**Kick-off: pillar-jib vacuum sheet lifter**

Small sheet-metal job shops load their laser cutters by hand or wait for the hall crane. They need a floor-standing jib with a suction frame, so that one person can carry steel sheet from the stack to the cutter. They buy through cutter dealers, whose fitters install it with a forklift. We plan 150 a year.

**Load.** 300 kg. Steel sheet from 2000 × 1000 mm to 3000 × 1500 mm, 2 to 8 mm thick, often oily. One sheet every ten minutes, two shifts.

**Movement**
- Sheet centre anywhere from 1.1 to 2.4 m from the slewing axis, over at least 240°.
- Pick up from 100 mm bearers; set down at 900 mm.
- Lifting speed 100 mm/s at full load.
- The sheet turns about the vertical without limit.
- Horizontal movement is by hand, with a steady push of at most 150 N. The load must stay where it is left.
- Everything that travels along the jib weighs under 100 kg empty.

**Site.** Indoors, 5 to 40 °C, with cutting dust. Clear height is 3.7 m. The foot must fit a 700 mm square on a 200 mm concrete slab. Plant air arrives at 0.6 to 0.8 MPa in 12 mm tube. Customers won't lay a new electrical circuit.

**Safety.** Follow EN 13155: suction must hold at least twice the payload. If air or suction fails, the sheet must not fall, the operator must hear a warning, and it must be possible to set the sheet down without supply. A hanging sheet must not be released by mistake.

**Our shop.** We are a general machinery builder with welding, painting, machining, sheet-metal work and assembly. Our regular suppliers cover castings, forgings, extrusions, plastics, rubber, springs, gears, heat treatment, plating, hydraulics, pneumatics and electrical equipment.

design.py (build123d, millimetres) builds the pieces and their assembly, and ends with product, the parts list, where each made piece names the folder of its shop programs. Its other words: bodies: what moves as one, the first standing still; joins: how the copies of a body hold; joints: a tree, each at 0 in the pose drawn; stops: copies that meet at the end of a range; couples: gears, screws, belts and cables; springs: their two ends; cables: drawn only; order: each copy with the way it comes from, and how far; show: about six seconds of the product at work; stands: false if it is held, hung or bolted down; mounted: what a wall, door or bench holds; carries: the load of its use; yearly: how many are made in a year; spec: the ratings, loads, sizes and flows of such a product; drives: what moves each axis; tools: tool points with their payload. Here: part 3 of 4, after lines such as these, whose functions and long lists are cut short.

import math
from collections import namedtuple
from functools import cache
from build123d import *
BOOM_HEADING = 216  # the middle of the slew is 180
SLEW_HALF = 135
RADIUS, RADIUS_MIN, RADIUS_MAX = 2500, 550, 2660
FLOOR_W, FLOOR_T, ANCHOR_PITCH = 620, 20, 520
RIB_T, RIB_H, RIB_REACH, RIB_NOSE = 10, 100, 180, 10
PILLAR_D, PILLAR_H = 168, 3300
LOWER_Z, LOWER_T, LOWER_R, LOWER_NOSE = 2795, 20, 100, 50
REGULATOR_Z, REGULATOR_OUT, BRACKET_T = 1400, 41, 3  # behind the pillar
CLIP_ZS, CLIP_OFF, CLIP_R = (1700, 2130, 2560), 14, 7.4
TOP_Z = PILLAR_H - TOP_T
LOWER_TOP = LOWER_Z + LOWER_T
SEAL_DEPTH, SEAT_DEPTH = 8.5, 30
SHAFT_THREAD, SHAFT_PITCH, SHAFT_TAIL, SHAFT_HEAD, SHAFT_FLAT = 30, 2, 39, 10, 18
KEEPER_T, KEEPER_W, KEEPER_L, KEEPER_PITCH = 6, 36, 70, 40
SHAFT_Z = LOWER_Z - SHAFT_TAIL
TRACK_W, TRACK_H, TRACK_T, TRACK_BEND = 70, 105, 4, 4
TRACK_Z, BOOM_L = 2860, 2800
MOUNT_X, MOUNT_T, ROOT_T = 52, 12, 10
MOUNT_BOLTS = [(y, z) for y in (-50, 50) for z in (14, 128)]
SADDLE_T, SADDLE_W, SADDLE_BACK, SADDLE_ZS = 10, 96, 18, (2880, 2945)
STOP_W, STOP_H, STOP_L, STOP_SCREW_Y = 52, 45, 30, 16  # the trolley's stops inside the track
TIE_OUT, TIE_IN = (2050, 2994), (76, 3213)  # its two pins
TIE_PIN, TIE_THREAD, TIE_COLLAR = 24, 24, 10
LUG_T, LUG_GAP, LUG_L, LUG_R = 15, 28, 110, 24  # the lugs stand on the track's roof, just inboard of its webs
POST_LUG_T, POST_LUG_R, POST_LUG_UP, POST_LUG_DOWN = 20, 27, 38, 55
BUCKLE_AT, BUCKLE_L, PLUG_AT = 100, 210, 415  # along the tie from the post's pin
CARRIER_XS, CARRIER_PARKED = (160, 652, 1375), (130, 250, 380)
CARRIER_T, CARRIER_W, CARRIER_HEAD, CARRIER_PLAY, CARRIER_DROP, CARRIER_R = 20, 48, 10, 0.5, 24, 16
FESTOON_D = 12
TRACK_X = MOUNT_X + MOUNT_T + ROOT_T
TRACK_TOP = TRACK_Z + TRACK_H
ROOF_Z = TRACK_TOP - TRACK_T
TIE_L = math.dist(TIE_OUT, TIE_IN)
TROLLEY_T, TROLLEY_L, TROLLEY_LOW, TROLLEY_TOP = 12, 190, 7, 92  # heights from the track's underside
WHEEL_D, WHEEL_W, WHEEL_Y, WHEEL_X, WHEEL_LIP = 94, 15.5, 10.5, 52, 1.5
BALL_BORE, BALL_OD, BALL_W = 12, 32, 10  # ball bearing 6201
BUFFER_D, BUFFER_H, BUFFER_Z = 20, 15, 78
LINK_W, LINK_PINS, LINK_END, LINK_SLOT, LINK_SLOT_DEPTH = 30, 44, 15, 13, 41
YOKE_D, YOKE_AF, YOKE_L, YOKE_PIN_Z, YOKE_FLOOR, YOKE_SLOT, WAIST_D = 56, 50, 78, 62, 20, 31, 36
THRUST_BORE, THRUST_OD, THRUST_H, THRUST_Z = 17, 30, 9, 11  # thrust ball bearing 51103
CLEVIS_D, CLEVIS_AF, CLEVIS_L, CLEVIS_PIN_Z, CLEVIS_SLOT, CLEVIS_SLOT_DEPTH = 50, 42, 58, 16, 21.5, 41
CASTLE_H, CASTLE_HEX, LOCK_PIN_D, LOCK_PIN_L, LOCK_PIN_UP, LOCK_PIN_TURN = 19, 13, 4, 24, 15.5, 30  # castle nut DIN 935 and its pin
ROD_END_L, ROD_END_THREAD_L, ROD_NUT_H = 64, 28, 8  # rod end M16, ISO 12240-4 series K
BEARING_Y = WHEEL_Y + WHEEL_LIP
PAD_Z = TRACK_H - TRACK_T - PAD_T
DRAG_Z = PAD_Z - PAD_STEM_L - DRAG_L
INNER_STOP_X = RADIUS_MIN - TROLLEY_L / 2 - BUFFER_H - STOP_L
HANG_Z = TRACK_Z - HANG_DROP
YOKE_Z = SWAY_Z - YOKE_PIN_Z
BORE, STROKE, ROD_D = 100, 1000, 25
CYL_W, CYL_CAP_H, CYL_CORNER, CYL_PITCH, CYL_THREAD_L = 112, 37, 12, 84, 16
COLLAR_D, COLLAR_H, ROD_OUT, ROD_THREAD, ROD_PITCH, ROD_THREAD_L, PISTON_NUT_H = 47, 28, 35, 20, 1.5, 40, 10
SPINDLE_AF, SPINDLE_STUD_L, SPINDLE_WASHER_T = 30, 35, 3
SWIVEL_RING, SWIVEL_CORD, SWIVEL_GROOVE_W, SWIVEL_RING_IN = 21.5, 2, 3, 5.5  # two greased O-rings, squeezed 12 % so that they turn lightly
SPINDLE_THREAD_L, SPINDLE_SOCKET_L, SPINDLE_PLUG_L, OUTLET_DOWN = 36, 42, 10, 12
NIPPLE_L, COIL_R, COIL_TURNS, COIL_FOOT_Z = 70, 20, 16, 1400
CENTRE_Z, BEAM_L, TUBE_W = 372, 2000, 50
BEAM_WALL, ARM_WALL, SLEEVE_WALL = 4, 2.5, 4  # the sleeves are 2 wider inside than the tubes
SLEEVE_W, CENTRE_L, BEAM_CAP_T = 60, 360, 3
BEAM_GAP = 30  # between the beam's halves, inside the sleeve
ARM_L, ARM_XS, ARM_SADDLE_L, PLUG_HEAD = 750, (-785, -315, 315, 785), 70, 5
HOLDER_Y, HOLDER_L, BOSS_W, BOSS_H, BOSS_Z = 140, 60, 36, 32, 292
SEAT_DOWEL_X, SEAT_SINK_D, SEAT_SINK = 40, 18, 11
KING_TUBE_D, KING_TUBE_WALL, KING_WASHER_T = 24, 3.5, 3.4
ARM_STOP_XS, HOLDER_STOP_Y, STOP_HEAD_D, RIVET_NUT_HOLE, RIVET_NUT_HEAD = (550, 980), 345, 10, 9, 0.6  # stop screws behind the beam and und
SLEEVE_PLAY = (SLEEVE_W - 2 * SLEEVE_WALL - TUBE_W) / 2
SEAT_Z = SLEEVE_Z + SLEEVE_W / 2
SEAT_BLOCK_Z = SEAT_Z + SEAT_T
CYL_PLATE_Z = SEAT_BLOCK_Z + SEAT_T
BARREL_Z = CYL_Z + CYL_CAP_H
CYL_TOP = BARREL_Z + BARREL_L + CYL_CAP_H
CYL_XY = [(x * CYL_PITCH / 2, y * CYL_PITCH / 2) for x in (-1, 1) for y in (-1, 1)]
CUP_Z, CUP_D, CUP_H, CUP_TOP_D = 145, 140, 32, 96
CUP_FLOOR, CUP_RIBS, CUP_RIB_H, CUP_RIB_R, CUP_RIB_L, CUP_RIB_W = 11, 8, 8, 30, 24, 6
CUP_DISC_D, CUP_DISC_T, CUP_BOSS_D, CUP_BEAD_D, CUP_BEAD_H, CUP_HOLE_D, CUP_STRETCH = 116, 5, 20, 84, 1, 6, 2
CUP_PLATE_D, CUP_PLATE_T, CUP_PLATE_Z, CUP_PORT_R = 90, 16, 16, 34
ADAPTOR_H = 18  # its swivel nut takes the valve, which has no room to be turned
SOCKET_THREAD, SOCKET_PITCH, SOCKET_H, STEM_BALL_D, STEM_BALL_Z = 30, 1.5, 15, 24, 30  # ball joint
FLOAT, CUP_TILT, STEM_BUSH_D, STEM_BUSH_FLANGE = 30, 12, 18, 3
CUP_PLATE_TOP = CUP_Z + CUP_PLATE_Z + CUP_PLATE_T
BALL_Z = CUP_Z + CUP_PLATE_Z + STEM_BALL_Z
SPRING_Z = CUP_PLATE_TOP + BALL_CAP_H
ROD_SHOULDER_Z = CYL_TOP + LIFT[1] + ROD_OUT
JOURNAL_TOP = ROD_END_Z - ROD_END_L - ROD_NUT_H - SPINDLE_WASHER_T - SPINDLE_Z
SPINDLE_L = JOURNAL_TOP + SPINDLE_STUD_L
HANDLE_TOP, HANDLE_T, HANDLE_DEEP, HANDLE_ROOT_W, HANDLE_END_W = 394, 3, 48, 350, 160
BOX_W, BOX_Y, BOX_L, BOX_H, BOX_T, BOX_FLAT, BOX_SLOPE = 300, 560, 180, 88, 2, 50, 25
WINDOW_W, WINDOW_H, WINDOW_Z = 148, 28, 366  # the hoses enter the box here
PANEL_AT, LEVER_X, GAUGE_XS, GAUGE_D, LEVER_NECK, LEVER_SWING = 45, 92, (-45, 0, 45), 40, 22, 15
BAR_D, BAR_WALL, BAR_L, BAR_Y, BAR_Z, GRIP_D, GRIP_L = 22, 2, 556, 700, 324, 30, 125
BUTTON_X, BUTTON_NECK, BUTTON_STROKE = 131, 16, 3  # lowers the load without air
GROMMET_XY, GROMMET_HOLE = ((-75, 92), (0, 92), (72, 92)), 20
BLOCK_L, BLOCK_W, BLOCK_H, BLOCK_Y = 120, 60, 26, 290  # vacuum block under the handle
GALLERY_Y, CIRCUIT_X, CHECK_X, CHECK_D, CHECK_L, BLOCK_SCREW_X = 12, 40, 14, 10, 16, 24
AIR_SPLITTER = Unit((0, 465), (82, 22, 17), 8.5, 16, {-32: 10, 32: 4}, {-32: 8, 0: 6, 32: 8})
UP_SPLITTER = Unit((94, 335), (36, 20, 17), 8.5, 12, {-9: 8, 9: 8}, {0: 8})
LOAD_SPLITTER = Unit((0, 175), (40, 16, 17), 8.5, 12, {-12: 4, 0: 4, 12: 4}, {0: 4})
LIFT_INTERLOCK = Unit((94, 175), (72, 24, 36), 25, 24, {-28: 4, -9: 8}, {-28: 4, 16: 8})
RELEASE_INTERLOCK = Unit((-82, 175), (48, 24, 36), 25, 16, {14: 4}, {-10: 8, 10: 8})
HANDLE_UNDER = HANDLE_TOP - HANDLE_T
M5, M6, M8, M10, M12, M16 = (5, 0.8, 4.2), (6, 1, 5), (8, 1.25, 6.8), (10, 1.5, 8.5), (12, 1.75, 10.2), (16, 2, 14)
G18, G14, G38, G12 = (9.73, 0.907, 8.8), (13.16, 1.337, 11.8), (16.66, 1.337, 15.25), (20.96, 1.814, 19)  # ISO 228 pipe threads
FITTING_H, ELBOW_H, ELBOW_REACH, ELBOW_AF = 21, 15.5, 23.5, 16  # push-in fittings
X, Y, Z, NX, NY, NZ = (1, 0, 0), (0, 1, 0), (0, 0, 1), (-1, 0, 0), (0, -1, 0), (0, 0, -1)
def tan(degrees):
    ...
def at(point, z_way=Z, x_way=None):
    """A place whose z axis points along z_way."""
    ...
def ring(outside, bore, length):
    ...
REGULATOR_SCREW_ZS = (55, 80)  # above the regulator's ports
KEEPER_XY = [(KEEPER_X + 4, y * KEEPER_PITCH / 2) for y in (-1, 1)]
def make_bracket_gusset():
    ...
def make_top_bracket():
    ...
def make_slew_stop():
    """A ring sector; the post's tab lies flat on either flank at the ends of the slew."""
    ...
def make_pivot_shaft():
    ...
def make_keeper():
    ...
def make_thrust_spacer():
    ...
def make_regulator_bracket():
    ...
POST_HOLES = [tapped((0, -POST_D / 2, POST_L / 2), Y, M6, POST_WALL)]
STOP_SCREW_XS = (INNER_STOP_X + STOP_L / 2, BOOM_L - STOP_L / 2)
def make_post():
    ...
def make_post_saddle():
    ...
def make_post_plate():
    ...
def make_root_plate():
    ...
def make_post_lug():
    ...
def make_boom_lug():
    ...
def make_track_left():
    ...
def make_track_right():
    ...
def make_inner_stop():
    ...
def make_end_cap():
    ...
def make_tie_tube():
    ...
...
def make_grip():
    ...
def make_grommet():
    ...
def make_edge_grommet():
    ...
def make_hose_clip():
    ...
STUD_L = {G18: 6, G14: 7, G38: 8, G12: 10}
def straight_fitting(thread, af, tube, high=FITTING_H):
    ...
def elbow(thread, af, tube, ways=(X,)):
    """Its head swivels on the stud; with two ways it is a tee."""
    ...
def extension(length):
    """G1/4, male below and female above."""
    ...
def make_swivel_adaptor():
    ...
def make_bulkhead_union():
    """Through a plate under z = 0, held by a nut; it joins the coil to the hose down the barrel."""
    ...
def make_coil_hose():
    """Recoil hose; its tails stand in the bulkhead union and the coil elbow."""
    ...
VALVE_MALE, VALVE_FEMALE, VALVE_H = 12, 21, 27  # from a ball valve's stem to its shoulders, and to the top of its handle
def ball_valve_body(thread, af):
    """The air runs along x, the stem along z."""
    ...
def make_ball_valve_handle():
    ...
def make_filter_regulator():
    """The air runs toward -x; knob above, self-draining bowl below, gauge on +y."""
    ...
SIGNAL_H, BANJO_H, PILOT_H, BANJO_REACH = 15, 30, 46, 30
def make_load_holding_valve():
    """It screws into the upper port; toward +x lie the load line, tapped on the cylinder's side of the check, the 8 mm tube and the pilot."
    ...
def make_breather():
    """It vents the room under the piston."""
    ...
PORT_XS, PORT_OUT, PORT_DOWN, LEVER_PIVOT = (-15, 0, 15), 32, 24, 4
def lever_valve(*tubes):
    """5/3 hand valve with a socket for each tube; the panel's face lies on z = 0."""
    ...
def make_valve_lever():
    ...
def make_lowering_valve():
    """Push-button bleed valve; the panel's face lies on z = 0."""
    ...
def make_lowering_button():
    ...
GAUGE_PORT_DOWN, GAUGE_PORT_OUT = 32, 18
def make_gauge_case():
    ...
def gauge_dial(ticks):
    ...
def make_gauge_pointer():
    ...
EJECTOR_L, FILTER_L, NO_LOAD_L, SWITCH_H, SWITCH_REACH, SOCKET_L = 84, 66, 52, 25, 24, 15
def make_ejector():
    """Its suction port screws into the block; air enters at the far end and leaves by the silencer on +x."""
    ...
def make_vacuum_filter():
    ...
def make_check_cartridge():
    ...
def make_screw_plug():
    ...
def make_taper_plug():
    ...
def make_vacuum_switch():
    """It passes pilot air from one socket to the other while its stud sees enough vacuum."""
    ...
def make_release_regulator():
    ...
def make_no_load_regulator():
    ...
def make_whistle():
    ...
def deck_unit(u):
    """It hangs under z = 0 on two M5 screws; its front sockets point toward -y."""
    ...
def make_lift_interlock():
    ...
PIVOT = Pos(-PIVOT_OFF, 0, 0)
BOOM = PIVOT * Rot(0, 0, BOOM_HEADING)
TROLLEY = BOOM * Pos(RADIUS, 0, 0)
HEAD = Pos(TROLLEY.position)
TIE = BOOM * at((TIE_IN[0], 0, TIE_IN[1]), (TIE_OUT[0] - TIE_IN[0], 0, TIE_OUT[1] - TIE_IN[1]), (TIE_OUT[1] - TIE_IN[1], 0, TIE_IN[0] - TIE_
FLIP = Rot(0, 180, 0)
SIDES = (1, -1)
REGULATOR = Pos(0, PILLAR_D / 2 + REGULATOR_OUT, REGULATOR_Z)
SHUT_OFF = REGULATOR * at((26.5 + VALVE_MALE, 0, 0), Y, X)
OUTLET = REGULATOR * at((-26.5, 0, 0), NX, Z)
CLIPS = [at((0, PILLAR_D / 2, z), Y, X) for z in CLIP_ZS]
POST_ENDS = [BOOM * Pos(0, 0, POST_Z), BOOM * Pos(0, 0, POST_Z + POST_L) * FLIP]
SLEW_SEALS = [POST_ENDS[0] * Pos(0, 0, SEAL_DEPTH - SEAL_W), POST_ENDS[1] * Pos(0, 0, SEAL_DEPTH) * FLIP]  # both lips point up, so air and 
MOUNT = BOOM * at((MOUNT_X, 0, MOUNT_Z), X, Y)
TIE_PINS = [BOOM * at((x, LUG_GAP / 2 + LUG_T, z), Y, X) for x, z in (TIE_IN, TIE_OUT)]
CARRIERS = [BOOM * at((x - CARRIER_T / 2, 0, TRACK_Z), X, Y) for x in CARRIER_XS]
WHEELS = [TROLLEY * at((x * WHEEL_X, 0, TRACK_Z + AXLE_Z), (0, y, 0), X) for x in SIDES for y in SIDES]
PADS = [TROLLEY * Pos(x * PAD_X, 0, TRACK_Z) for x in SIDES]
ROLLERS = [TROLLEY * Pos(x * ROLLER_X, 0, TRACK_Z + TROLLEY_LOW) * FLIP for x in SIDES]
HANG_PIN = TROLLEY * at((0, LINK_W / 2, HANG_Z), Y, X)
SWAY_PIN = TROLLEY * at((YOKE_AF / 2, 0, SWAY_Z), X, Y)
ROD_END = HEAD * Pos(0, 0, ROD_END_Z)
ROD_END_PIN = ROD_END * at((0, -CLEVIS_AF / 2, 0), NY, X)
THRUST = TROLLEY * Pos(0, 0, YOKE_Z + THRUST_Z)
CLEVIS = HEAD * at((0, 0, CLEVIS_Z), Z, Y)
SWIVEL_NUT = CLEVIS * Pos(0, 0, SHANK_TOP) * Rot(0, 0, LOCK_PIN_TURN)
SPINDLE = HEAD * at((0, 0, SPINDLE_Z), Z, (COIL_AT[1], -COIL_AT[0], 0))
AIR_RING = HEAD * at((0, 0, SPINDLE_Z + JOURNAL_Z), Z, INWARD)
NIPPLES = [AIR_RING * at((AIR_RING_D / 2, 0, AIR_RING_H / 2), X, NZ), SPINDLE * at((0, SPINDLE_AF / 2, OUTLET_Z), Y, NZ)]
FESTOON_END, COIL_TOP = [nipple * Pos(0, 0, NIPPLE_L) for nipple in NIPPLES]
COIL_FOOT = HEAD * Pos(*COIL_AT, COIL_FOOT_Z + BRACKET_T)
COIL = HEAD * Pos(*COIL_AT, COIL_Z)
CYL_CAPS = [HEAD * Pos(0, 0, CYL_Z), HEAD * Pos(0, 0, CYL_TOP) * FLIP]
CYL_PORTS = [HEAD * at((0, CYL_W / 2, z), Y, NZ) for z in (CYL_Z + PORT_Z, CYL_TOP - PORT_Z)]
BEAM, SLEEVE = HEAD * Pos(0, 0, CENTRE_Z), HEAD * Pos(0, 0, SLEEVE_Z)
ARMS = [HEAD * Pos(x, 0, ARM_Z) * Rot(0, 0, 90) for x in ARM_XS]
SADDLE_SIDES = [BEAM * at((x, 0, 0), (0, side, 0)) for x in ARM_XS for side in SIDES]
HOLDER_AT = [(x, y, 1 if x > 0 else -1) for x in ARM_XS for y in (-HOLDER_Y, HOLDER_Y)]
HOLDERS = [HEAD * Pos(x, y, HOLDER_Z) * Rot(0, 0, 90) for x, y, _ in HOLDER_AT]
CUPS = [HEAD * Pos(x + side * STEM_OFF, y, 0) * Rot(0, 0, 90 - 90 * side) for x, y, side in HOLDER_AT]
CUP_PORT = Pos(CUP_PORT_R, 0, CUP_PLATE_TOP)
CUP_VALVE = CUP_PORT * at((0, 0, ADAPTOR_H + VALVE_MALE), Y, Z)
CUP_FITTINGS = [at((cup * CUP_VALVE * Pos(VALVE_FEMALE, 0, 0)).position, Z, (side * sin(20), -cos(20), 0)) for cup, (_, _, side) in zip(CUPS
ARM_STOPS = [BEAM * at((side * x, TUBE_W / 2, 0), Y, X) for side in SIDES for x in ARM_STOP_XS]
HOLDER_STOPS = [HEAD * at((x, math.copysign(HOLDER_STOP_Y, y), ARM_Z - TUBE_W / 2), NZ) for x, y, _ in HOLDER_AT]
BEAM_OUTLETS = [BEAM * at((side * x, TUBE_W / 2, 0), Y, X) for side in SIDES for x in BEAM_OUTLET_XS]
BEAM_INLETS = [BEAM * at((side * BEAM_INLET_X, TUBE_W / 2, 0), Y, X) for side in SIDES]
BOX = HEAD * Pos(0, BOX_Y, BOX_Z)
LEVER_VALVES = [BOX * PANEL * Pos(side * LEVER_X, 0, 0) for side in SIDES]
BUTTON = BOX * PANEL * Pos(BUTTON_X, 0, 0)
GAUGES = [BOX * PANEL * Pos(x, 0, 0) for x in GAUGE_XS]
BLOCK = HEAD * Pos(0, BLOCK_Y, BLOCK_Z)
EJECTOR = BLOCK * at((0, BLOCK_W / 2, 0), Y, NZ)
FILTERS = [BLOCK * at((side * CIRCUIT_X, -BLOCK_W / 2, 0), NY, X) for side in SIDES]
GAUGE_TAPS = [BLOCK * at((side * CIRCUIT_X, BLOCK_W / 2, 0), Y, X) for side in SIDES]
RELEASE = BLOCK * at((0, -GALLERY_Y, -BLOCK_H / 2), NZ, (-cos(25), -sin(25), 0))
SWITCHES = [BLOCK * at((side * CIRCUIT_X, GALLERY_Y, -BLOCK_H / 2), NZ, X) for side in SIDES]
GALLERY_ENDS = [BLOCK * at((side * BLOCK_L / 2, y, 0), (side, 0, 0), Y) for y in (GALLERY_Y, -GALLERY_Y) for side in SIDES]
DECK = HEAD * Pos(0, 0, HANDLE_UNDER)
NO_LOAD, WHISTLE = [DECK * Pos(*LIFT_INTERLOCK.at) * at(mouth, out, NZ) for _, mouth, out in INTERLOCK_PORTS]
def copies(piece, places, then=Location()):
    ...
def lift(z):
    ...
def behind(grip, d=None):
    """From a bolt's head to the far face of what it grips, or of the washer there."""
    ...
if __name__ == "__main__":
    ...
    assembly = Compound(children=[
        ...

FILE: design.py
        PIVOT * lift(TOP_Z) * make_top_bracket(),  # Top bracket-1
        at((-PILLAR_D / 2, RIB_T / 2, LOWER_Z), NY, NX) * make_bracket_gusset(),  # Bracket gusset-1
        PIVOT * lift(LOWER_TOP) * make_slew_stop(),  # Slew stop-1
        PIVOT * lift(SHAFT_Z) * make_pivot_shaft(),  # Pivot shaft-1
        PIVOT * lift(LOWER_TOP) * make_thrust_spacer(),  # Thrust spacer-1
        PIVOT * lift(LOWER_Z - 4) * washer(30),  # Pivot washer-1
        *copies(nut(30, 15), [PIVOT * lift(LOWER_Z - 4 - 15 * k) for k in (1, 2)]),  # Pivot nut
        PIVOT * lift(PILLAR_H) * make_keeper(),  # Keeper-1
        *copies(hex_bolt(8, 20), [PIVOT * Pos(x, y, PILLAR_H + KEEPER_T) for x, y in KEEPER_XY]),  # Keeper bolt
        *copies(make_taper_cone(), POST_ENDS, lift(SEAT_DEPTH) * FLIP),  # Slew bearing cone
        Pos(0, PILLAR_D / 2, REGULATOR_Z) * make_regulator_bracket(),  # Regulator bracket-1
        *copies(button_screw(6, 12), [at((0, PILLAR_D / 2 + BRACKET_T, REGULATOR_Z + z), Y) for z in REGULATOR_SCREW_ZS]),  # Regulator screw
        REGULATOR * make_filter_regulator(),  # Filter regulator-1
        REGULATOR * lift(20 + BRACKET_T) * nut(36, 7, 42),  # Regulator nut-1
        SHUT_OFF * ball_valve_body(G38, 21),  # Shut-off valve-1
        SHUT_OFF * make_ball_valve_handle(),  # Shut-off handle-1
        SHUT_OFF * at((VALVE_FEMALE, 0, 0), X) * straight_fitting(G38, 20, FESTOON_D, 24),  # Air inlet-1
        OUTLET * elbow(G38, 20, FESTOON_D),  # Inlet check elbow-1
        *copies(make_hose_clip(), CLIPS),  # Hose clip
        *copies(button_screw(5, 10), CLIPS, lift(2.4)),  # Clip screw

        POST_ENDS[0] * make_post(),  # Post-1
        *copies(make_taper_cup(), POST_ENDS, lift(SEAT_DEPTH) * FLIP),  # Slew bearing cup
        *copies(make_shaft_seal(), SLEW_SEALS),  # Slew seal
        POST_ENDS[0] * at(POST_HOLES[0]["at"], NY) * make_grease_nipple(),  # Grease nipple-1
        *copies(make_post_saddle(), [BOOM * lift(z) for z in SADDLE_ZS]),  # Post saddle
        MOUNT * make_post_plate(),  # Post plate-1
        BOOM * at((TIE_IN[0], POST_LUG_T / 2, TIE_IN[1]), NY, X) * make_post_lug(),  # Post lug-1
        MOUNT * lift(MOUNT_T) * make_root_plate(),  # Root plate-1
        *copies(washer(10), [MOUNT * Pos(y, z, MOUNT_T + ROOT_T) for y, z in MOUNT_BOLTS]),  # Root washer
        *copies(hex_bolt(10, 25), [MOUNT * Pos(y, z, MOUNT_T + ROOT_T + 2) for y, z in MOUNT_BOLTS]),  # Root bolt
        BOOM * Pos(TRACK_X, 0, TRACK_Z) * make_track_left(),  # Track left-1
        BOOM * Pos(TRACK_X, 0, TRACK_Z) * make_track_right(),  # Track right-1
        *copies(make_boom_lug(), [BOOM * at((TIE_OUT[0], y, TIE_OUT[1]), NY, X) for y in (LUG_GAP / 2 + LUG_T, -LUG_GAP / 2)]),  # Boom lug
        BOOM * Pos(INNER_STOP_X, 0, ROOF_Z) * make_inner_stop(),  # Inner stop-1
        BOOM * at((BOOM_L, 0, TRACK_Z + TRACK_H / 2), NX, NY) * make_end_cap(),  # End cap-1
        *copies(hex_bolt(8, 20), [BOOM * Pos(x, side * STOP_SCREW_Y, TRACK_TOP) for x in STOP_SCREW_XS for side in SIDES]),  # Stop bolt
        TIE * make_turnbuckle_jaw(),  # Turnbuckle jaw-1
        TIE * lift(BUCKLE_AT + 15) * make_turnbuckle_body(),  # Turnbuckle body-1
        TIE * lift(PLUG_AT + 45) * stud(24, -220, 0),  # Tie stud-1
        *copies(nut(24, 12), [TIE * lift(s) for s in (BUCKLE_AT + BUCKLE_L, PLUG_AT - 12)]),  # Tie nut
        TIE * lift(PLUG_AT) * make_tie_plug(),  # Tie plug-1
        TIE * lift(PLUG_AT + TIE_COLLAR) * make_tie_tube(),  # Tie tube-1
        TIE * lift(TIE_L) * FLIP * make_tie_eye(),  # Tie eye-1
        *copies(hex_bolt(24, 95), TIE_PINS),  # Tie bolt
        *copies(washer(24), TIE_PINS, behind(LUG_GAP + 2 * LUG_T)),  # Tie washer
        *copies(nut(24, 21.5, collar=7.2), TIE_PINS, behind(LUG_GAP + 2 * LUG_T, 24)),  # Tie lock nut
        *copies(make_hose_carrier(), CARRIERS),  # Hose carrier

        TROLLEY * at((0, TROLLEY_T / 2, TRACK_Z), NY, X) * make_trolley_plate(),  # Trolley plate-1
        *copies(make_axle(), WHEELS[::2]),  # Axle
        *copies(ring(18.4, BALL_BORE, BALL_W), WHEELS, lift(BEARING_Y)),  # Wheel bearing inner
        *copies(bearing_outer(BALL_OD, 18.4, BALL_W), WHEELS, lift(BEARING_Y)),  # Wheel bearing outer
        *copies(make_wheel(), WHEELS, lift(WHEEL_Y)),  # Wheel
        *copies(shaft_circlip(AXLE_GROOVE[0], 1, 3.3, 1.8, 1.7, 3.4, 3.3), WHEELS, lift(BEARING_Y + BALL_W)),  # Axle circlip
        *copies(bore_circlip(WHEEL_GROOVE[0], 1.2, 5.4, 3.2, 2.5, 6.6), WHEELS, lift(BEARING_Y + BALL_W)),  # Wheel circlip
        *copies(ring(10, 6.2, 2), ROLLERS),  # Roller spacer
        *copies(ring(10.2, 6, 6), ROLLERS, lift(2)),  # Guide roller inner
        *copies(bearing_outer(19, 10.2, 6), ROLLERS, lift(2)),  # Guide roller outer
        *copies(cap_screw(6, 16), ROLLERS, lift(8)),  # Roller screw
        *copies(make_buffer(), [TROLLEY * at((side * TROLLEY_L / 2, 0, TRACK_Z + BUFFER_Z), (side, 0, 0)) for side in SIDES]),  # Trolley buffer
        *copies(make_drag_spring(), PADS, lift(DRAG_Z)),  # Drag spring
        *copies(make_drag_pad(), PADS, lift(PAD_Z)),  # Drag pad
        TROLLEY * lift(HANG_Z) * make_hanger_link(),  # Hanger link-1
        HANG_PIN * hex_bolt(12, 50),  # Link bolt-1
        SWAY_PIN * hex_bolt(12, 70),  # Yoke bolt-1
        *copies(washer(12), [HANG_PIN * behind(LINK_W), SWAY_PIN * behind(YOKE_AF)]),  # Hanger washer
        *copies(nut(12, 10.8, collar=3.6), [HANG_PIN * behind(LINK_W, 12), SWAY_PIN * behind(YOKE_AF, 12)]),  # Hanger nut
        TROLLEY * lift(YOKE_Z) * make_swivel_yoke(),  # Swivel yoke-1
        THRUST * thrust_washer(THRUST_BORE + 1, THRUST_OD),  # Thrust housing washer-1
        THRUST * lift(THRUST_H / 2) * make_thrust_balls(),  # Thrust balls-1
        THRUST * lift(THRUST_H) * FLIP * thrust_washer(THRUST_BORE, THRUST_OD - 0.2),  # Thrust shaft washer-1
        CLEVIS * make_swivel_clevis(),  # Swivel clevis-1
        SWIVEL_NUT * make_castle_nut(),  # Swivel nut-1
        SWIVEL_NUT * at((LOCK_PIN_L / 2, 0, LOCK_PIN_UP), X, Z) * make_spring_pin(),  # Swivel pin-1
        ROD_END_PIN * hex_bolt(16, 70),  # Rod end bolt-1
        ROD_END_PIN * behind(CLEVIS_AF) * washer(16),  # Rod end washer-1
        ROD_END_PIN * behind(CLEVIS_AF, 16) * nut(16, 14.8, collar=4.8),  # Rod end nut-1
        ROD_END * make_rod_end(),  # Rod end-1
        ROD_END * make_rod_end_ball(),  # Rod end ball-1
        SPINDLE * lift(JOURNAL_TOP + SPINDLE_WASHER_T) * nut(16, ROD_NUT_H),  # Rod lock nut-1
        SPINDLE * lift(JOURNAL_TOP) * washer(16),  # Spindle washer-1
        SPINDLE * make_air_spindle(),  # Air spindle-1
        SPINDLE * lift(SPINDLE_SOCKET_L + 2.5) * FLIP * make_taper_plug(),  # Spindle plug-1
        *copies(o_ring(SWIVEL_RING, SWIVEL_CORD), [SPINDLE * lift(z) for z in SWIVEL_RING_ZS]),  # Spindle O-ring
        AIR_RING * make_air_ring(),  # Air ring-1
        *copies(extension(NIPPLE_L), NIPPLES),  # Air nipple
        FESTOON_END * straight_fitting(G14, 19, FESTOON_D),  # Festoon fitting-1
        COIL_TOP * elbow(G14, 17, 10),  # Coil elbow-1
        COIL * make_coil_hose(),  # Coil hose-1
        COIL_FOOT * make_bulkhead_union(),  # Bulkhead union-1
        COIL_FOOT * lift(-BRACKET_T - 5) * nut(UNION_D, 5, 24),  # Bulkhead nut-1

        HEAD * lift(ROD_SHOULDER_Z) * nut(ROD_THREAD, PISTON_NUT_H),  # Piston rod nut-1
        HEAD * lift(ROD_SHOULDER_Z) * make_piston_rod(),  # Piston rod-1
        HEAD * lift(BARREL_Z) * make_barrel(),  # Barrel-1
        CYL_CAPS[0] * make_bottom_cap(),  # Bottom cap-1
        CYL_CAPS[1] * make_top_cap(),  # Top cap-1
        CYL_PORTS[0] * make_breather(),  # Breather-1
        CYL_PORTS[1] * make_load_holding_valve(),  # Load-holding valve-1
        HEAD * Pos(COIL_AT[0], 0, COIL_FOOT_Z) * make_coil_bracket(),  # Coil bracket-1
        HEAD * Pos(COIL_AT[0], CYL_PITCH / 2, CYL_TOP + BRACKET_T) * cap_screw(10, 16),  # Coil bracket screw-1
        HEAD * lift(CYL_PLATE_Z) * make_cylinder_plate(),  # Cylinder plate-1
        HEAD * lift(SEAT_BLOCK_Z) * make_seat_block(),  # Seat block-1
        *copies(cap_screw(10, 35), [HEAD * at((x, y, SEAT_BLOCK_Z + SEAT_SINK), NZ) for x, y in CYL_XY]),  # Seat screw

        HEAD * lift(SEAT_Z) * make_seat_plate(),  # Seat plate-1
        HEAD * Pos(SEAT_DOWEL_X, 0, SEAT_Z) * stud(8, 0, 30),  # Seat dowel-1
        SLEEVE * lift(-SLEEVE_W / 2) * make_king_tube(),  # King tube-1
        SLEEVE * lift(-SLEEVE_W / 2 - KING_WASHER_T) * ring(30.7, 17, KING_WASHER_T),  # King washer-1
        SLEEVE * lift(-SLEEVE_W / 2 - KING_WASHER_T) * FLIP * hex_bolt(16, 100),  # King bolt-1
        SLEEVE * make_centre_sleeve(),  # Centre sleeve-1
        *copies(make_beam_half(), [BEAM, BEAM * FLIP], Pos(BEAM_MIDDLE, 0, 0)),  # Beam half
        *copies(make_beam_cap(), [half * at((x, 0, 0), X, Y) for half in (BEAM, BEAM * FLIP) for x in (BEAM_GAP / 2, BEAM_L / 2 - BEAM_CAP_T)]),  # Beam cap
        *copies(make_rivet_nut(), ARM_STOPS),  # Arm stop nut
        *copies(cap_screw(6, 12), ARM_STOPS, lift(RIVET_NUT_HEAD)),  # Arm stop screw
        *copies(straight_fitting(G14, 16, 8), BEAM_OUTLETS),  # Beam outlet
        *copies(straight_fitting(G14, 16, 8), BEAM_INLETS),  # Beam inlet
        *copies(make_arm_saddle(), [SLEEVE * Pos(x, 0, 0) for x in ARM_XS]),  # Arm saddle
        *copies(nut(8, 6.5, 14), SADDLE_SIDES, lift(SLEEVE_W / 2)),  # Saddle nut
        *copies(make_set_screw(), SADDLE_SIDES, lift(TUBE_W / 2 + 12)),  # Saddle screw
        *copies(make_cross_arm(), ARMS),  # Cross arm
        *copies(make_star_knob(), [BEAM * at((x, 0, -TUBE_W / 2 - KNOB_STUD), NZ) for x in ARM_XS]),  # Arm knob
        *copies(make_tube_plug(), [arm * at((side * (ARM_L / 2 - PLUG_HEAD), 0, 0), (side, 0, 0), Y) for arm in ARMS for side in SIDES]),  # Arm plug
        *copies(make_rivet_nut(), HOLDER_STOPS),  # Holder stop nut
        *copies(cap_screw(6, 12), HOLDER_STOPS, lift(RIVET_NUT_HEAD)),  # Holder stop screw
        *copies(make_holder_sleeve(), HOLDERS),  # Holder sleeve
        *copies(nut(8, 6.5, 14), HOLDERS, at((0, 0, -SLEEVE_W / 2), NZ)),  # Holder nut
        *copies(hex_bolt(8, 16), HOLDERS, at((0, 0, SLEEVE_PLAY - TUBE_W / 2 - 16), NZ)),  # Holder bolt
        *copies(make_stem_boss(), CUPS, lift(BOSS_Z)),  # Stem boss
        *copies(make_stem_bush(), CUPS, lift(BOSS_Z + BOSS_H)),  # Upper bush
        *copies(make_stem_bush(), CUPS, lift(BOSS_Z) * FLIP),  # Lower bush
        *copies(make_stem(), CUPS, lift(BALL_Z)),  # Stem
        *copies(nut(12, 6), CUPS, lift(BOSS_Z + BOSS_H + STEM_BUSH_FLANGE)),  # Stem nut
        *copies(nut(12, 6), CUPS, lift(BOSS_Z + BOSS_H + STEM_BUSH_FLANGE + 6)),  # Stem lock nut
        *copies(make_cup_spring(), CUPS, lift(SPRING_Z)),  # Cup spring
        *copies(make_ball_cap(), CUPS, lift(CUP_PLATE_TOP)),  # Ball cap
        *copies(make_cup_plate(), CUPS, lift(CUP_Z + CUP_PLATE_Z)),  # Cup plate
        *copies(make_cup_seal(), CUPS, lift(CUP_Z)),  # Cup seal
        *copies(make_cup_disc(), CUPS, lift(CUP_Z + CUP_FLOOR - CUP_DISC_T)),  # Cup disc
        *copies(make_cup_screw(), CUPS, lift(CUP_Z + CUP_FLOOR - CUP_DISC_T) * FLIP),  # Cup screw
        *copies(make_swivel_adaptor(), CUPS, CUP_PORT),  # Cup adaptor
        *copies(ball_valve_body(G14, 20), CUPS, CUP_VALVE),  # Cup valve
        *copies(make_ball_valve_handle(), CUPS, CUP_VALVE),  # Cup valve handle
        *copies(elbow(G14, ELBOW_AF, 8), CUP_FITTINGS[::2]),  # Cup elbow
        *copies(elbow(G14, ELBOW_AF, 8, (X, NX)), CUP_FITTINGS[1::2]),  # Cup tee

        HEAD * lift(HANDLE_UNDER) * make_handle_arm(),  # Handle arm-1
        *copies(make_grommet(), [HEAD * Pos(x, y, HANDLE_TOP) for x, y in GROMMET_XY]),  # Grommet
        BOX * make_box_shell(),  # Box shell-1
        *copies(make_box_side(), [BOX * at((x, 0, 0), X, Y) for x in (-BOX_W / 2, BOX_W / 2 - BOX_T)]),  # Box side
        BOX * make_box_cover(),  # Box cover-1
        *copies(make_clinch_nut(), [BOX * at(*screw) for screw in COVER_SCREWS], lift(2 * BOX_T)),  # Cover nut

        *copies(button_screw(5, 8), [BOX * at(*screw) for screw in COVER_SCREWS], FLIP),  # Cover screw
        HEAD * at((0, BOX_Y, WINDOW_Z), Y, X) * make_edge_grommet(),  # Window grommet-1
        HEAD * at((-BAR_L / 2, BAR_Y, BAR_Z), X) * make_handle_bar(),  # Handle bar-1
        *copies(make_grip(), [HEAD * at((side * (BAR_L / 2 + 4 - GRIP_L), BAR_Y, BAR_Z), (side, 0, 0)) for side in SIDES]),  # Grip
        LEVER_VALVES[0] * lever_valve(8, 4, 8),  # Lift valve-1
        LEVER_VALVES[0] * lift(LEVER_PIVOT) * make_valve_lever(),  # Lift lever-1
        LEVER_VALVES[1] * lever_valve(8, 8, 8),  # Suction valve-1
        LEVER_VALVES[1] * lift(LEVER_PIVOT) * make_valve_lever(),  # Suction lever-1
        *copies(nut(LEVER_NECK, 5, 27), LEVER_VALVES),  # Valve nut
        BUTTON * make_lowering_valve(),  # Lowering valve-1
        BUTTON * make_lowering_button(),  # Lowering button-1
        BUTTON * nut(BUTTON_NECK, 4, 19),  # Button nut-1
        *copies(make_gauge_case(), GAUGES[::2]),  # Vacuum gauge
        *copies(gauge_dial(9), GAUGES[::2]),  # Vacuum dial
        *copies(make_gauge_pointer(), GAUGES[::2], Rot(0, 0, -270 / 8)),  # Vacuum pointer
        GAUGES[1] * make_gauge_case(),  # Pressure gauge-1
        GAUGES[1] * gauge_dial(11),  # Pressure dial-1
        GAUGES[1] * Rot(0, 0, -80) * make_gauge_pointer(),  # Pressure pointer-1
        *copies(ring(GAUGE_D + 4.5, GAUGE_D, 6), GAUGES, lift(-BOX_T - 6)),  # Gauge nut
        BLOCK * make_vacuum_block(),  # Vacuum block-1
        *copies(make_check_cartridge(), GALLERY_ENDS[:2], lift(CHECK_X + CHECK_L - BLOCK_L / 2) * FLIP),  # Vacuum check
        *copies(make_check_cartridge(), GALLERY_ENDS[2:], lift(CHECK_X - BLOCK_L / 2)),  # Release check
        *copies(make_screw_plug(), GALLERY_ENDS),  # Gallery plug
        EJECTOR * make_ejector(),  # Ejector-1
        *copies(make_vacuum_filter(), FILTERS),  # Vacuum filter
        *copies(straight_fitting(G18, 13, 6, 19), GAUGE_TAPS),  # Gauge fitting
        *copies(make_vacuum_switch(), SWITCHES),  # Vacuum switch
        RELEASE * make_release_regulator(),  # Release regulator-1
        DECK * Pos(*AIR_SPLITTER.at) * deck_unit(AIR_SPLITTER),  # Air splitter-1
        DECK * Pos(*UP_SPLITTER.at) * deck_unit(UP_SPLITTER),  # Up splitter-1
        DECK * Pos(*LOAD_SPLITTER.at) * deck_unit(LOAD_SPLITTER),  # Load splitter-1
        DECK * Pos(*RELEASE_INTERLOCK.at) * deck_unit(RELEASE_INTERLOCK),  # Release interlock-1
        DECK * Pos(*LIFT_INTERLOCK.at) * make_lift_interlock(),  # Lift interlock-1
        NO_LOAD * make_no_load_regulator(),  # No-load regulator-1
        WHISTLE * make_whistle(),  # Whistle-1
        *copies(button_screw(5, 12), [HEAD * Pos(x, y, HANDLE_TOP) for x, y in BLOCK_SCREW_XY + UNIT_SCREW_XY]),  # Block screw
    ])

# ======== Hoses

def point(place, x=0, y=0, z=0):
    return (place * Pos(x, y, z)).position


def on(body, place, *points):
    return [(body, point(place, *p)) for p in points]


def hose(d, finish, route, radius=400):
    """A tube through (body, point) corners, each rounded as widely as its neighbours allow."""
    spots = [p for _, p in route]
    runs = [b - a for a, b in zip(spots, spots[1:])]
    ways = [run.normalized() for run in runs]
    bends = [0, *[tan(a.get_angle(b) / 2) for a, b in zip(ways, ways[1:])], 0]
    through = []
    for k, (body, spot) in enumerate(route):
        before, after = ways[max(k - 1, 0)], ways[min(k, len(ways) - 1)]
        if bends[k] < 0.001:
            marks = [(spot, after)]
        else:
            r = min(radius, runs[k - 1].length / (bends[k - 1] + bends[k]), runs[k].length / (bends[k] + bends[k + 1]))
            middle = spot + (after - before).normalized() * (r * (math.hypot(1, bends[k]) - 1))
            marks = [(spot - before * (r * bends[k]), before), (middle, (before + after).normalized()), (spot + after * (r * bends[k]), after)]
        for p, way in marks:
            if not through or (p - Vector(through[-1][1])).length > 1:
                through.append([body, [round(v, 2) for v in p], [round(v, 4) for v in way]])
    return {"d": d, "finish": finish, "through": through}


PALE, BLACK = "#ecebe6 plastic", "black plastic"
EYE_Z = TRACK_Z - CARRIER_DROP
RISER = (-CLIP_OFF, PILLAR_D / 2 + CLIP_R)
UNDER, LOW, MID, HIGH = 340, 350, WINDOW_Z, HANDLE_UNDER - AIR_SPLITTER.down  # the levels of hose under the handle


def via(*points):
    return on("frame", HEAD, *points)


def straight_mouth(place, reach, out, body="frame"):
    return on(body, place, *[(0, 0, reach + s) for s in (-4, 2, out)])


def side_mouth(place, reach, high, out, body="frame", way=1):
    return on(body, place, *[(way * (reach + s), 0, high) for s in (-4, 2, out)])


def elbow_mouth(body, place, out, way=1):
    return side_mouth(place, ELBOW_REACH, ELBOW_H, out, body, way)


def unit_mouth(u, way, k, out):
    """Out of a unit's front (-1) or rear (1) socket number k."""
    x = list(u.front if way < 0 else u.rear)[k]
    return straight_mouth(DECK * Pos(*u.at) * at((x, 0, -u.down), (0, way, 0)), u.body[1] / 2 + SOCKET_L, out)


def through_carrier(k, way):
    return on(f"carrier {k + 1}", BOOM, *[(CARRIER_XS[k] + way * s, 0, EYE_Z) for s in (-56, -12, 12, 56)])


def through_grommet(k, top, bottom, dx=0):
    x, y = GROMMET_XY[k]
    return via(*[(x + dx, y, z) for z in (top, HANDLE_UNDER, bottom)])


def down_the_barrel(high, x):
    """From one of the load-holding valve's sockets."""
    return side_mouth(CYL_PORTS[1], BANJO_REACH, high, 60) + via((x, CYL_W / 2 + 6, 1300), (x, CYL_W / 2 + 6, 700))


def panel_port(x, place, port_x, out, down):
    """From the box's window to a socket under the panel."""
    return via((x, BOX_Y - 4, MID), (x, BOX_Y + 10, MID)) + on("frame", place, *[(port_x, s - out, -down) for s in (-15, 0, 4)])


def valve_port(valve, k):
    return panel_port(SIDES[valve] * (LEVER_X - 48) + PORT_XS[k], LEVER_VALVES[valve], PORT_XS[k], PORT_OUT, PORT_DOWN)


def gauge_port(k):
    return panel_port(GAUGE_XS[k] / 3, GAUGES[k], 0, GAUGE_PORT_OUT, GAUGE_PORT_DOWN)


def cup_feed(outlet, arm, *bow):
    """From a beam outlet, under the handle's flange, to the tee on an arm's rear cup."""
    side = HOLDER_AT[2 * arm - 1][2]
    return hose(8, PALE, straight_mouth(BEAM_OUTLETS[outlet], FITTING_H, 30) + via(*[(side * x, y, z) for x, y, z in bow]) + elbow_mouth(f"cup {2 * arm}", CUP_FITTINGS[2 * arm - 1], 75, -1)[::-1])


def cup_link(arm):
    """From that tee, in a loop beside the arm, to the front cup."""
    x, _, side = HOLDER_AT[2 * arm - 1]
    loop = on(f"arm {arm}", HEAD, (x + side * 230, 0, 270), (x + side * 235, -270, 270))
    return hose(8, PALE, elbow_mouth(f"cup {2 * arm}", CUP_FITTINGS[2 * arm - 1], 60) + loop + elbow_mouth(f"cup {2 * arm - 1}", CUP_FITTINGS[2 * arm - 2], 105)[::-1])


FESTOON = [
    *elbow_mouth("pillar", OUTLET, 50), *on("pillar", Location(), *[(*RISER, z) for z in (CLIP_ZS[0] - 70, CLIP_ZS[0] - 10, CLIP_ZS[1], CLIP_ZS[2] + 10, CLIP_ZS[2] + 70)], (-90, 75, 2700), (-205, 35, 2725)),
    *on("boom", BOOM, (85, 0, 2745)), *through_carrier(0, 1),
    *on("carrier 1", BOOM, (205, 0, 2620), (340, 0, 2520)), *on("carrier 2", BOOM, (530, 10, 2520), (690, 18, 2660)), *through_carrier(1, -1),
    *on("carrier 2", BOOM, (590, -18, 2660), (690, -18, 2560), (870, -10, 2555), (1035, 0, 2645)),
    *on("carrier 3", BOOM, (1180, 0, 2530), (1340, 0, 2405), (1480, 14, 2480), (1470, 18, 2660), (1320, 12, 2740)), *through_carrier(2, 1),
    *on("carrier 3", BOOM, (1465, -14, 2720), (1560, -10, 2625), (1700, 0, 2630)),
    *on("trolley", BOOM, (1823, 0, 2760), (1920, 0, 2580), (2100, 0, 2480), (2270, 0, 2500)), *straight_mouth(FESTOON_END, FITTING_H, 28, "air ring")[::-1],
]
HOSES = [
    # Supply
    hose(FESTOON_D, PALE, FESTOON),
    hose(10, PALE, straight_mouth(COIL_FOOT * FLIP, FITTING_H, 100) + via((-46, 62, 900), (-68, 66, 640)) + through_grommet(0, 450, LOW - 4) + via((-110, 200, LOW - 4), (-108, 290, LOW + 4), (-76, 385, HIGH)) + unit_mouth(AIR_SPLITTER, -1, 0, 30)[::-1]),
    *[hose(d, BLACK, unit_mouth(AIR_SPLITTER, 1, k, 18) + via((0.9 * x, BOX_Y - 22, MID)) + port) for k, ((x, d), port) in enumerate(zip(AIR_SPLITTER.rear.items(), (valve_port(1, 2), gauge_port(1), valve_port(0, 0))))],
    # Up and down
    hose(8, BLACK, unit_mouth(UP_SPLITTER, 1, 0, 24) + via((59, 500, MID)) + valve_port(0, 2)),
    hose(8, BLACK, unit_mouth(UP_SPLITTER, -1, 0, 18) + straight_mouth(NO_LOAD, NO_LOAD_L, 18)[::-1]),
    hose(8, BLACK, unit_mouth(UP_SPLITTER, -1, 1, 30) + unit_mouth(LIFT_INTERLOCK, 1, 1, 40)[::-1]),
    hose(8, PALE, down_the_barrel(BANJO_H, 18) + through_grommet(2, 560, MID - 2) + unit_mouth(LIFT_INTERLOCK, -1, 1, 16)[::-1]),
    hose(4, PALE, down_the_barrel(PILOT_H, -10) + through_grommet(1, 560, UNDER, 3) + via((100, 190, LOW - 6), (94, 360, LOW - 2), (46, 470, MID - 4), (44, 520, MID)) + valve_port(0, 1)),
    # The load line
    hose(4, PALE, down_the_barrel(SIGNAL_H, -16) + through_grommet(1, 560, HIGH - 8, -3) + unit_mouth(LOAD_SPLITTER, -1, 1, 14)[::-1]),
    *[hose(4, BLACK, unit_mouth(LOAD_SPLITTER, -1, k, 26) + via((side * 40, 122, MID - 4)) + unit_mouth(u, -1, 0, 22)[::-1]) for k, side, u in ((2, 1, LIFT_INTERLOCK), (0, -1, RELEASE_INTERLOCK))],
    hose(4, BLACK, unit_mouth(LOAD_SPLITTER, 1, 0, 14) + via((8, 226, LOW), (106, 244, LOW + 2), (104, 360, LOW + 4), (70, 500, MID), (67, 530, MID)) + panel_port(67.5, BUTTON, 0, PORT_OUT, PORT_DOWN)),
    # Pilot air through both vacuum switches
    hose(4, BLACK, unit_mouth(AIR_SPLITTER, -1, 1, 16) + via((48, 388, UNDER - 4), (-84, 380, UNDER - 4)) + side_mouth(SWITCHES[1], SWITCH_REACH, SWITCH_H, 20, way=-1)[::-1]),
    hose(4, BLACK, side_mouth(SWITCHES[1], SWITCH_REACH, SWITCH_H, 8) + side_mouth(SWITCHES[0], SWITCH_REACH, SWITCH_H, 8, way=-1)[::-1]),
    hose(4, BLACK, side_mouth(SWITCHES[0], SWITCH_REACH, SWITCH_H, 15) + via((78, 272, UNDER + 2), (66, 245, MID - 2)) + unit_mouth(LIFT_INTERLOCK, 1, 0, 16)[::-1]),
    # Grip and release
    hose(8, BLACK, straight_mouth(EJECTOR, EJECTOR_L, 16) + via((-14, 450, MID - 1), (-44, 490, MID - 1), (-44, 520, MID)) + valve_port(1, 1)),
    hose(8, BLACK, unit_mouth(RELEASE_INTERLOCK, 1, 0, 40) + via((-84, 330, LOW + 2), (-64, 420, LOW + 2), (-59, 510, MID)) + valve_port(1, 0)),
    hose(8, BLACK, unit_mouth(RELEASE_INTERLOCK, 1, 1, 30) + elbow_mouth("frame", RELEASE, 34)[::-1]),
    # The two vacuum circuits: the outer arms, and the inner arms
    *[hose(6, BLACK, straight_mouth(tap, FITTING_H, 20) + via((side * 26, 405, LOW + 3), (side * 15, 495, LOW + 3), (side * 15, 530, MID)) + gauge_port(1 + side)) for side, tap in zip(SIDES, GAUGE_TAPS)],
    *[hose(8, PALE, straight_mouth(unit, FILTER_L, 30) + straight_mouth(inlet, FITTING_H, 50)[::-1]) for unit, inlet in zip(FILTERS, BEAM_INLETS)],
    cup_feed(0, 1, (-102, 122, 324), (150, 170, 328), (260, 240, 356), (380, 320, 352), (640, 460, 240), (790, 420, 230)),
    cup_feed(1, 4, (147, 118, 326), (210, 170, 330), (270, 230, 358), (380, 320, 352), (640, 460, 240), (790, 420, 230)),
    cup_feed(2, 3, (-104, 108, 310), (60, 170, 300), (160, 440, 240), (330, 420, 230)),
    cup_feed(3, 2, (145, 105, 312), (140, 220, 260), (190, 400, 230), (330, 380, 230)),
    *[cup_link(arm) for arm in (1, 2, 3, 4)],
]


# ======== The product

YELLOW, RED, DARK = "#f8bc08 paint", "#a81838 paint", "black paint"
S235, S355, CRMO, FREE, ALU = "mild steel S235", "structural steel S355", "alloy steel 42CrMo4", "free-cutting steel 11SMnPb30", "aluminium 6061-T6"


def thread(male, d, pitch, start, end):
    start, end = [(0, 0, p) if isinstance(p, (int, float)) else p for p in (start, end)]
    return {"male": male, "d": d, "pitch": pitch, "from": list(start), "to": list(end)}


def pipe_stud(size):
    return [thread(True, *size[:2], 0, -STUD_L[size])]


def made(material, finish, *names, **more):
    return {name: {"folder": name.lower().replace(" ", "_"), "material": material, "finish": finish, **more} for name in names}


def standard(size, *names, **more):
    return {name: {"bought": size, **more} for name in names}


def unit(name, bought, material, finish, grams, threads=None, **more):
    return {name: {"bought": bought, "material": material, "finish": finish, "grams": grams, **({"threads": threads} if threads else {}), **more}}


def each(name, count, first=1):
    return [f"{name}-{k}" for k in range(first, count + 1)]


def of(k, *names):
    return [f"{name}-{k}" for name in names]


def one(*names):
    return of(1, *names)


def put(names, way=Z, travel=60, **more):
    return {"put": [names] if isinstance(names, str) else names, "from": list(way), "travel": travel, **more}


def first(*names):
    return {"put": list(names)}


def way_of(place, way=Z):
    return list(point(place, *way) - place.position)


def group(name, *steps):
    return {"group": name, "steps": list(steps)}


def bolted(bolt, washer_copy, nut_copy, place):
    return [put(bolt, way_of(place), 100), put(washer_copy, way_of(place, NZ), 50), put(nut_copy, way_of(place, NZ), 50)]


def hinge(name, base, body, place, axis, **more):
    return {"name": name, "type": "hinge", "on": base, "moves": body, "at": list(place.position), "axis": list(axis), **more}


def slide(name, base, body, place, axis, ends, **more):
    return {"name": name, "type": "slide", "on": base, "moves": body, "at": list(place.position), "axis": list(axis), "range": ends, **more}


SLEW = [180 - SLEW_HALF - BOOM_HEADING, 180 + SLEW_HALF - BOOM_HEADING]
TRAVEL = [RADIUS_MIN - RADIUS, RADIUS_MAX - RADIUS]
ARM_SHORT = (ARM_SADDLE_L + STOP_HEAD_D) / 2
ARM_RANGES = [[(CENTRE_L + ARM_SADDLE_L) / 2 - ARM_XS[2], ARM_STOP_XS[0] - ARM_SHORT - ARM_XS[2]], [ARM_STOP_XS[0] + ARM_SHORT - ARM_XS[3], ARM_STOP_XS[1] - ARM_SHORT - ARM_XS[3]]]  # inner, outer
SADDLE_REACH = SLEEVE_W / 2 - SLEEVE_CORNER + math.sqrt(SLEEVE_WALL * (2 * SLEEVE_CORNER - SLEEVE_WALL))  # a holder meets the saddle's round corner
HOLDER_RANGE = [SADDLE_REACH + HOLDER_L / 2 - HOLDER_Y, HOLDER_STOP_Y - (STOP_HEAD_D + HOLDER_L) / 2 - HOLDER_Y]
EIGHT, FOUR, TWO = range(1, 9), range(1, 5), (1, 2)
PAYLOAD, RATED_BAR, SUPPLY_BAR = 300, 6, 8  # payload and frame need 5 bar
LIFT_RATED, LIFT_PEAK = [round(math.pi / 4 * (BORE**2 - ROD_D**2) * bar / 10) for bar in (RATED_BAR, SUPPLY_BAR)]
TAPER, THRUST_NAME = "taper roller bearing 32008, 40 x 68 x 19", "thrust ball bearing 51103, 17 x 30 x 9"
ROD_END_NAME, BUCKLE = "female rod end M16, right-hand, bore 16, 28.5 kN", "turnbuckle M24, open body with left-hand jaw"
MAIN_VALVE, CUP_VALVE_NAME = "mini ball valve G3/8, male to female, lockable T handle, 15 bar", "mini ball valve G1/4, male to female, T handle, 15 bar"
LIFT_VALVE, SUCTION_VALVE = "hand lever valve 5/3, exhaust centre, spring-centred, 8 and 4 mm push-in, 10 bar", "hand lever valve 5/3, detented, lift to unlock, 8 mm push-in, 10 bar"
CYLINDER = "pneumatic profile cylinder, bore 100, stroke 1000, rod 25 with M20 x 1.5, G1/2, cushioned, low-friction rod bush, 10 bar"
LOWERING_VALVE = "push-button bleed valve 2/2, normally shut, spring return, with exhaust throttle, 4 mm push-in, 10 bar"
VACUUM_GAUGE, PRESSURE_GAUGE = "panel compound gauge 40, -1 to 0.6 bar, 6 mm push-in", "panel pressure gauge 40, 0 to 10 bar, 6 mm push-in"
WELD_NUT, RIVET_NUT = "hexagon weld nut DIN 929 M8, unplated", "blind rivet nut M6, closed end, sealed reduced head, sheet 0.7-4.2, steel"
STEEL, ZINC, RUBBER, BEARING_STEEL = "steel", "zinc steel", "black rubber", "bearing steel 100Cr6"


def pivot_bolt(name, d, pitch, length, threaded, grams):
    """The joint turns on its plain shank."""
    return unit(name, f"hexagon bolt with short thread M{d} x {length}, 10.9", STEEL, "blackened steel", grams, [thread(True, d, pitch, -length, threaded - length)])


def valve_threads(size):
    return [thread(male, *size[:2], (x, 0, 0), (x - 9, 0, 0)) for male, x in ((True, -VALVE_MALE), (False, VALVE_FEMALE))]


def cup_fitting(k):
    return f"Cup elbow-{(k + 1) // 2}" if k % 2 else f"Cup tee-{k // 2}"


def extension_threads(length):
    return [*pipe_stud(G14), thread(False, *G14[:2], length, length - 10)]


def unit_threads(u):
    return [thread(False, *M5[:2], (side * u.screw_x, 0, 0), (side * u.screw_x, 0, -12)) for side in SIDES]


CAP_THREADS = [thread(False, *G12[:2], (0, CYL_W / 2, PORT_Z), (0, CYL_W / 2 - 13, PORT_Z)), *[thread(False, *M10[:2], (x, y, 0), (x, y, CYL_THREAD_L)) for x, y in CYL_XY]]
PIECES = {
    **made(S235, "#8d8a88 paint", "Floor plate"),
    **made(S235, YELLOW, "Foot flange", "Foot rib", "Lower bracket", "Top bracket", "Bracket gusset", "Post saddle", "Root plate", "Box shell", "Box side", "Box cover",
           "Cylinder plate", "Seat plate", "Beam cap", "Arm saddle", "Cross arm", "Holder sleeve", "Stem boss", "Handle arm", "Handle bar"),
    **made(S355, YELLOW, "Pillar tube", "Slew stop", "Post", "Post plate", "Post lug", "Track left", "Track right", "Boom lug", "Tie tube", "Tie eye", "Tie plug", "Centre sleeve", "King tube", "Beam half"),
    **made(S235, ZINC, "Keeper", "Regulator bracket"),
    **made(S355, ZINC, "Coil bracket", "Cup disc"),
    **made(CRMO, "bright steel", "Pivot shaft", "Thrust spacer", "Axle", "Wheel"),
    **made(FREE, ZINC, "Stem"),
    **made(FREE, ZINC, "Ball cap", threads=[thread(False, SOCKET_THREAD, SOCKET_PITCH, 0, SOCKET_H)]),
    **made(ALU, DARK, "Cup plate", threads=[thread(True, SOCKET_THREAD, SOCKET_PITCH, CUP_PLATE_T + SOCKET_H, CUP_PLATE_T + 3)]),
    **made(S355, "blackened steel", "Trolley plate", "Seat block"),
    **made(CRMO, "blackened steel", "Hanger link"),
    **made(CRMO, RED, "Swivel yoke", "Swivel clevis"),
    **made(ALU, "aluminium", "End cap", "Inner stop", "Vacuum block", "Air ring"),
    **made("steel C45", "nickel", "Air spindle", threads=[thread(True, *M16[:2], SPINDLE_L, JOURNAL_TOP + SPINDLE_WASHER_T), thread(False, ROD_THREAD, ROD_PITCH, 0, SPINDLE_THREAD_L)]),
    **made("phenolic laminate", "brown plastic", "Drag pad"),
    **made("acetal (POM)", "white plastic", "Hose carrier"),
    **made("rubber NBR", RUBBER, "Cup seal"),
    **made("spring steel", ZINC, "Cup spring", "Drag spring"),
    **standard("ISO4017 M16x40", "Foot bolt"), **standard("ISO4017 M16x100", "King bolt", finish="blackened steel"), **standard("ISO4017 M10x25", "Root bolt", finish="blackened steel"),
    **standard("ISO4017 M8x20", "Keeper bolt", "Stop bolt"), **standard("ISO4017 M8x16", "Holder bolt"), **standard("ISO4026 M8x12", "Saddle screw"),
    **standard("ISO4762 M10x35", "Seat screw"), **standard("ISO4762 M10x16", "Coil bracket screw"), **standard("ISO4762 M6x16", "Roller screw"), **standard("ISO4762 M6x12", "Arm stop screw", "Holder stop screw"),
    **standard("ISO7380 M6x12", "Regulator screw"), **standard("ISO7380 M5x10", "Clip screw"), **standard("ISO7380 M5x8", "Cover screw"), **standard("ISO7380 M5x12", "Block screw"),
    **standard("ISO4032 M20", "Anchor nut"), **standard("ISO4035 M24", "Tie nut"), **standard("ISO4035 M20x1.5", "Piston rod nut"),
    **standard("ISO4035 M16", "Rod lock nut"), **standard("ISO4035 M12", "Stem nut", "Stem lock nut"), **standard("CLINCH M5", "Cover nut"), **standard("ISO10642 M5x12", "Cup screw"),
    **standard("ISO7089 M24", "Tie washer"), **standard("ISO7089 M20", "Anchor washer"),
    **standard("ISO7089 M16", "Foot washer", "Rod end washer", "Spindle washer"), **standard("ISO7089 M12", "Hanger washer"), **standard("ISO7089 M10", "Root washer"),
    **standard("ROD M24x220", "Tie stud"), **standard("ISO2338 8x30", "Seat dowel"),
    **standard("BEARING 6201", "Wheel bearing inner", "Wheel bearing outer"), **standard("BEARING 626", "Guide roller inner", "Guide roller outer"),
    **standard("ORING 21.5x2", "Spindle O-ring"),
    **unit("Anchor", "bonded anchor stud M20, 8.8, drawn above the floor", STEEL, ZINC, 115, [thread(True, 20, 2.5, FLOOR_T + 27, 0)]),
    **unit("Pivot washer", "washer ISO 7089, 31 x 56 x 4", STEEL, ZINC, 54),
    **unit("King washer", "wedge-locking washer pair 17 x 30.7 x 3.4", STEEL, "blackened steel", 12),
    **unit("Pivot nut", "thin hexagon nut ISO 8675 M30 x 2", STEEL, ZINC, 125, [thread(False, SHAFT_THREAD, SHAFT_PITCH, 0, 15)]),
    **unit("Slew bearing cup", TAPER, BEARING_STEEL, "ground steel", 89), **unit("Slew bearing cone", TAPER, BEARING_STEEL, "ground steel", 181),
    **unit("Slew seal", "rotary shaft seal 50 x 72 x 8, type A, nbr", "rubber", RUBBER, 37),
    **unit("Grease nipple", "grease nipple M6, DIN 71412 A, straight", STEEL, ZINC, 3, [thread(True, 6, 1, 0, -5.5)]),
    **unit("Filter regulator", "filter regulator G3/8, 0.5 to 10 bar, with gauge and automatic drain", "aluminium", "light grey paint", 420, [thread(True, 36, 1.5, 34, 20), *[thread(False, *G38[:2], (s * 26.5, 0, 0), (s * 15.5, 0, 0)) for s in SIDES]]),
    **unit("Regulator nut", "panel nut M36 x 1.5", "aluminium", BLACK, 10, [thread(False, 36, 1.5, 0, 7)]),
    **unit("Shut-off valve", MAIN_VALVE, "brass", "nickel", 80, valve_threads(G38)), **unit("Shut-off handle", MAIN_VALVE, "aluminium", "red plastic", 7),
    **unit("Air inlet", "push-in pneumatic fitting G3/8, 12 mm tube, straight, 10 bar", "brass", "nickel", 35, pipe_stud(G38)),
    **unit("Inlet check elbow", "push-in elbow G3/8 with non-return valve, 12 mm tube, 10 bar", "brass", "nickel", 45, pipe_stud(G38)),
    **unit("Hose clip", "nylon P-clip 12 mm, M5", "PA6", "white plastic", 1),
    **unit("Turnbuckle jaw", BUCKLE, STEEL, ZINC, 1250, [thread(True, 24, 3, BUCKLE_AT + 70, 60)]),  # this thread is left-handed
    **unit("Turnbuckle body", BUCKLE, STEEL, ZINC, 800, [thread(False, 24, 3, -15, 21), thread(False, 24, 3, BUCKLE_L - 15, BUCKLE_L - 51)]),
    **pivot_bolt("Tie bolt", 24, 3, 95, 34, 465), **pivot_bolt("Rod end bolt", 16, 2, 70, 26, 148), **pivot_bolt("Link bolt", 12, 1.75, 50, 20, 62), **pivot_bolt("Yoke bolt", 12, 1.75, 70, 20, 80),
    **standard("ISO7040 M24", "Tie lock nut"), **standard("ISO7040 M16", "Rod end nut"), **standard("ISO7040 M12", "Hanger nut"),
    **unit("Swivel nut", "castle nut DIN 935 M16, class 8", STEEL, ZINC, 35, [thread(False, *M16[:2], 0, CASTLE_HEX)]),
    **unit("Swivel pin", "slotted spring pin ISO 8752 4 x 24, heavy duty, 11.24 kN", "spring steel", "blackened steel", 1.4),
    **unit("Axle circlip", "shaft circlip DIN 471 12 x 1, groove 11.5 x 1.1", "spring steel", "blackened steel", 0.5, flexible=True),
    **unit("Wheel circlip", "bore circlip DIN 472 32 x 1.2, groove 33.7 x 1.3", "spring steel", "blackened steel", 2.3, flexible=True),
    **unit("Roller spacer", "spacer ring 6.2 x 10 x 2", STEEL, ZINC, 0.8),
    **unit("Trolley buffer", "rubber buffer 20 x 15 with M6 stud", "rubber", RUBBER, 12, [thread(True, 6, 1, 0, -12)]),
    **unit("Thrust housing washer", THRUST_NAME, BEARING_STEEL, "ground steel", 9.6), **unit("Thrust balls", THRUST_NAME, BEARING_STEEL, "bright steel", 6.5), **unit("Thrust shaft washer", THRUST_NAME, BEARING_STEEL, "ground steel", 9.9),
    **unit("Rod end", ROD_END_NAME, STEEL, ZINC, 157, [thread(False, *M16[:2], -ROD_END_L, ROD_END_THREAD_L - ROD_END_L)]), **unit("Rod end ball", ROD_END_NAME, BEARING_STEEL, "chrome", 53),
    **unit("Spindle plug", "taper screw plug DIN906 R1/4, steel, hexagon socket 7", STEEL, ZINC, 8, [thread(True, *G14[:2], 0, -SPINDLE_PLUG_L)]),
    **unit("Air nipple", "extension nipple G1/4 x 70, male to female", "brass", "nickel", 115, extension_threads(NIPPLE_L)),
    **unit("Festoon fitting", "all-metal push-in connector G1/4, short, straight, for 12 mm tube, 16 bar", "brass", "nickel", 30, pipe_stud(G14)),
    **unit("Coil elbow", "all-metal push-in swivel elbow G1/4, short, for 10 mm tube, 16 bar", "brass", "nickel", 28, pipe_stud(G14)),
    **unit("Bulkhead union", "push-in bulkhead union M20 x 1, 10 mm tube, 10 bar", "brass", "nickel", 50, [thread(True, UNION_D, 1, 0, -18)]),
    **unit("Bulkhead nut", "lock nut M20 x 1", "brass", "nickel", 7, [thread(False, UNION_D, 1, 0, 5)]),
    **unit("Coil hose", "polyurethane recoil hose 10 x 6.5, 2 m, 10 bar", "TPU", "#f4764a plastic", 120),
    **unit("Barrel", CYLINDER, "aluminium", "aluminium", 7100), **unit("Bottom cap", CYLINDER, "aluminium", DARK, 1100, CAP_THREADS), **unit("Top cap", CYLINDER, "aluminium", DARK, 1200, CAP_THREADS),
    **unit("Piston rod", CYLINDER, STEEL, "chrome", 5000, [thread(True, ROD_THREAD, ROD_PITCH, ROD_THREAD_L, 0)]),
    **unit("Breather", "breather G1/2 with silencer and filter", "brass", "brass", 50, pipe_stud(G12)),
    **unit("Load-holding valve", "banjo pilot-operated check valve G1/2 with two-way throttle and gauge port, 8 mm tube, 4 mm pilot, 10 bar", "aluminium", BLACK, 130, pipe_stud(G12)),
    **unit("Cup adaptor", "swivel adaptor G1/4, male to female union nut, with O-ring", "brass", "nickel", 26, extension_threads(ADAPTOR_H)),
    **unit("Cup elbow", "push-in elbow G1/4, 8 mm tube, swivelling, 10 bar", "brass", "nickel", 22, pipe_stud(G14)),
    **unit("Cup tee", "push-in branch tee G1/4, 8 mm tube, swivelling, 10 bar", "brass", "nickel", 30, pipe_stud(G14)),
    **unit("Beam outlet", "push-in pneumatic fitting G1/4, 8 mm tube, straight, 10 bar", "brass", "nickel", 22, pipe_stud(G14)),
    **unit("Beam inlet", "push-in pneumatic fitting G1/4, 8 mm tube, straight, 10 bar", "brass", "nickel", 22, pipe_stud(G14)),
    **unit("Gauge fitting", "push-in pneumatic fitting G1/8, 6 mm tube, straight, 10 bar", "brass", "nickel", 12, pipe_stud(G18)),
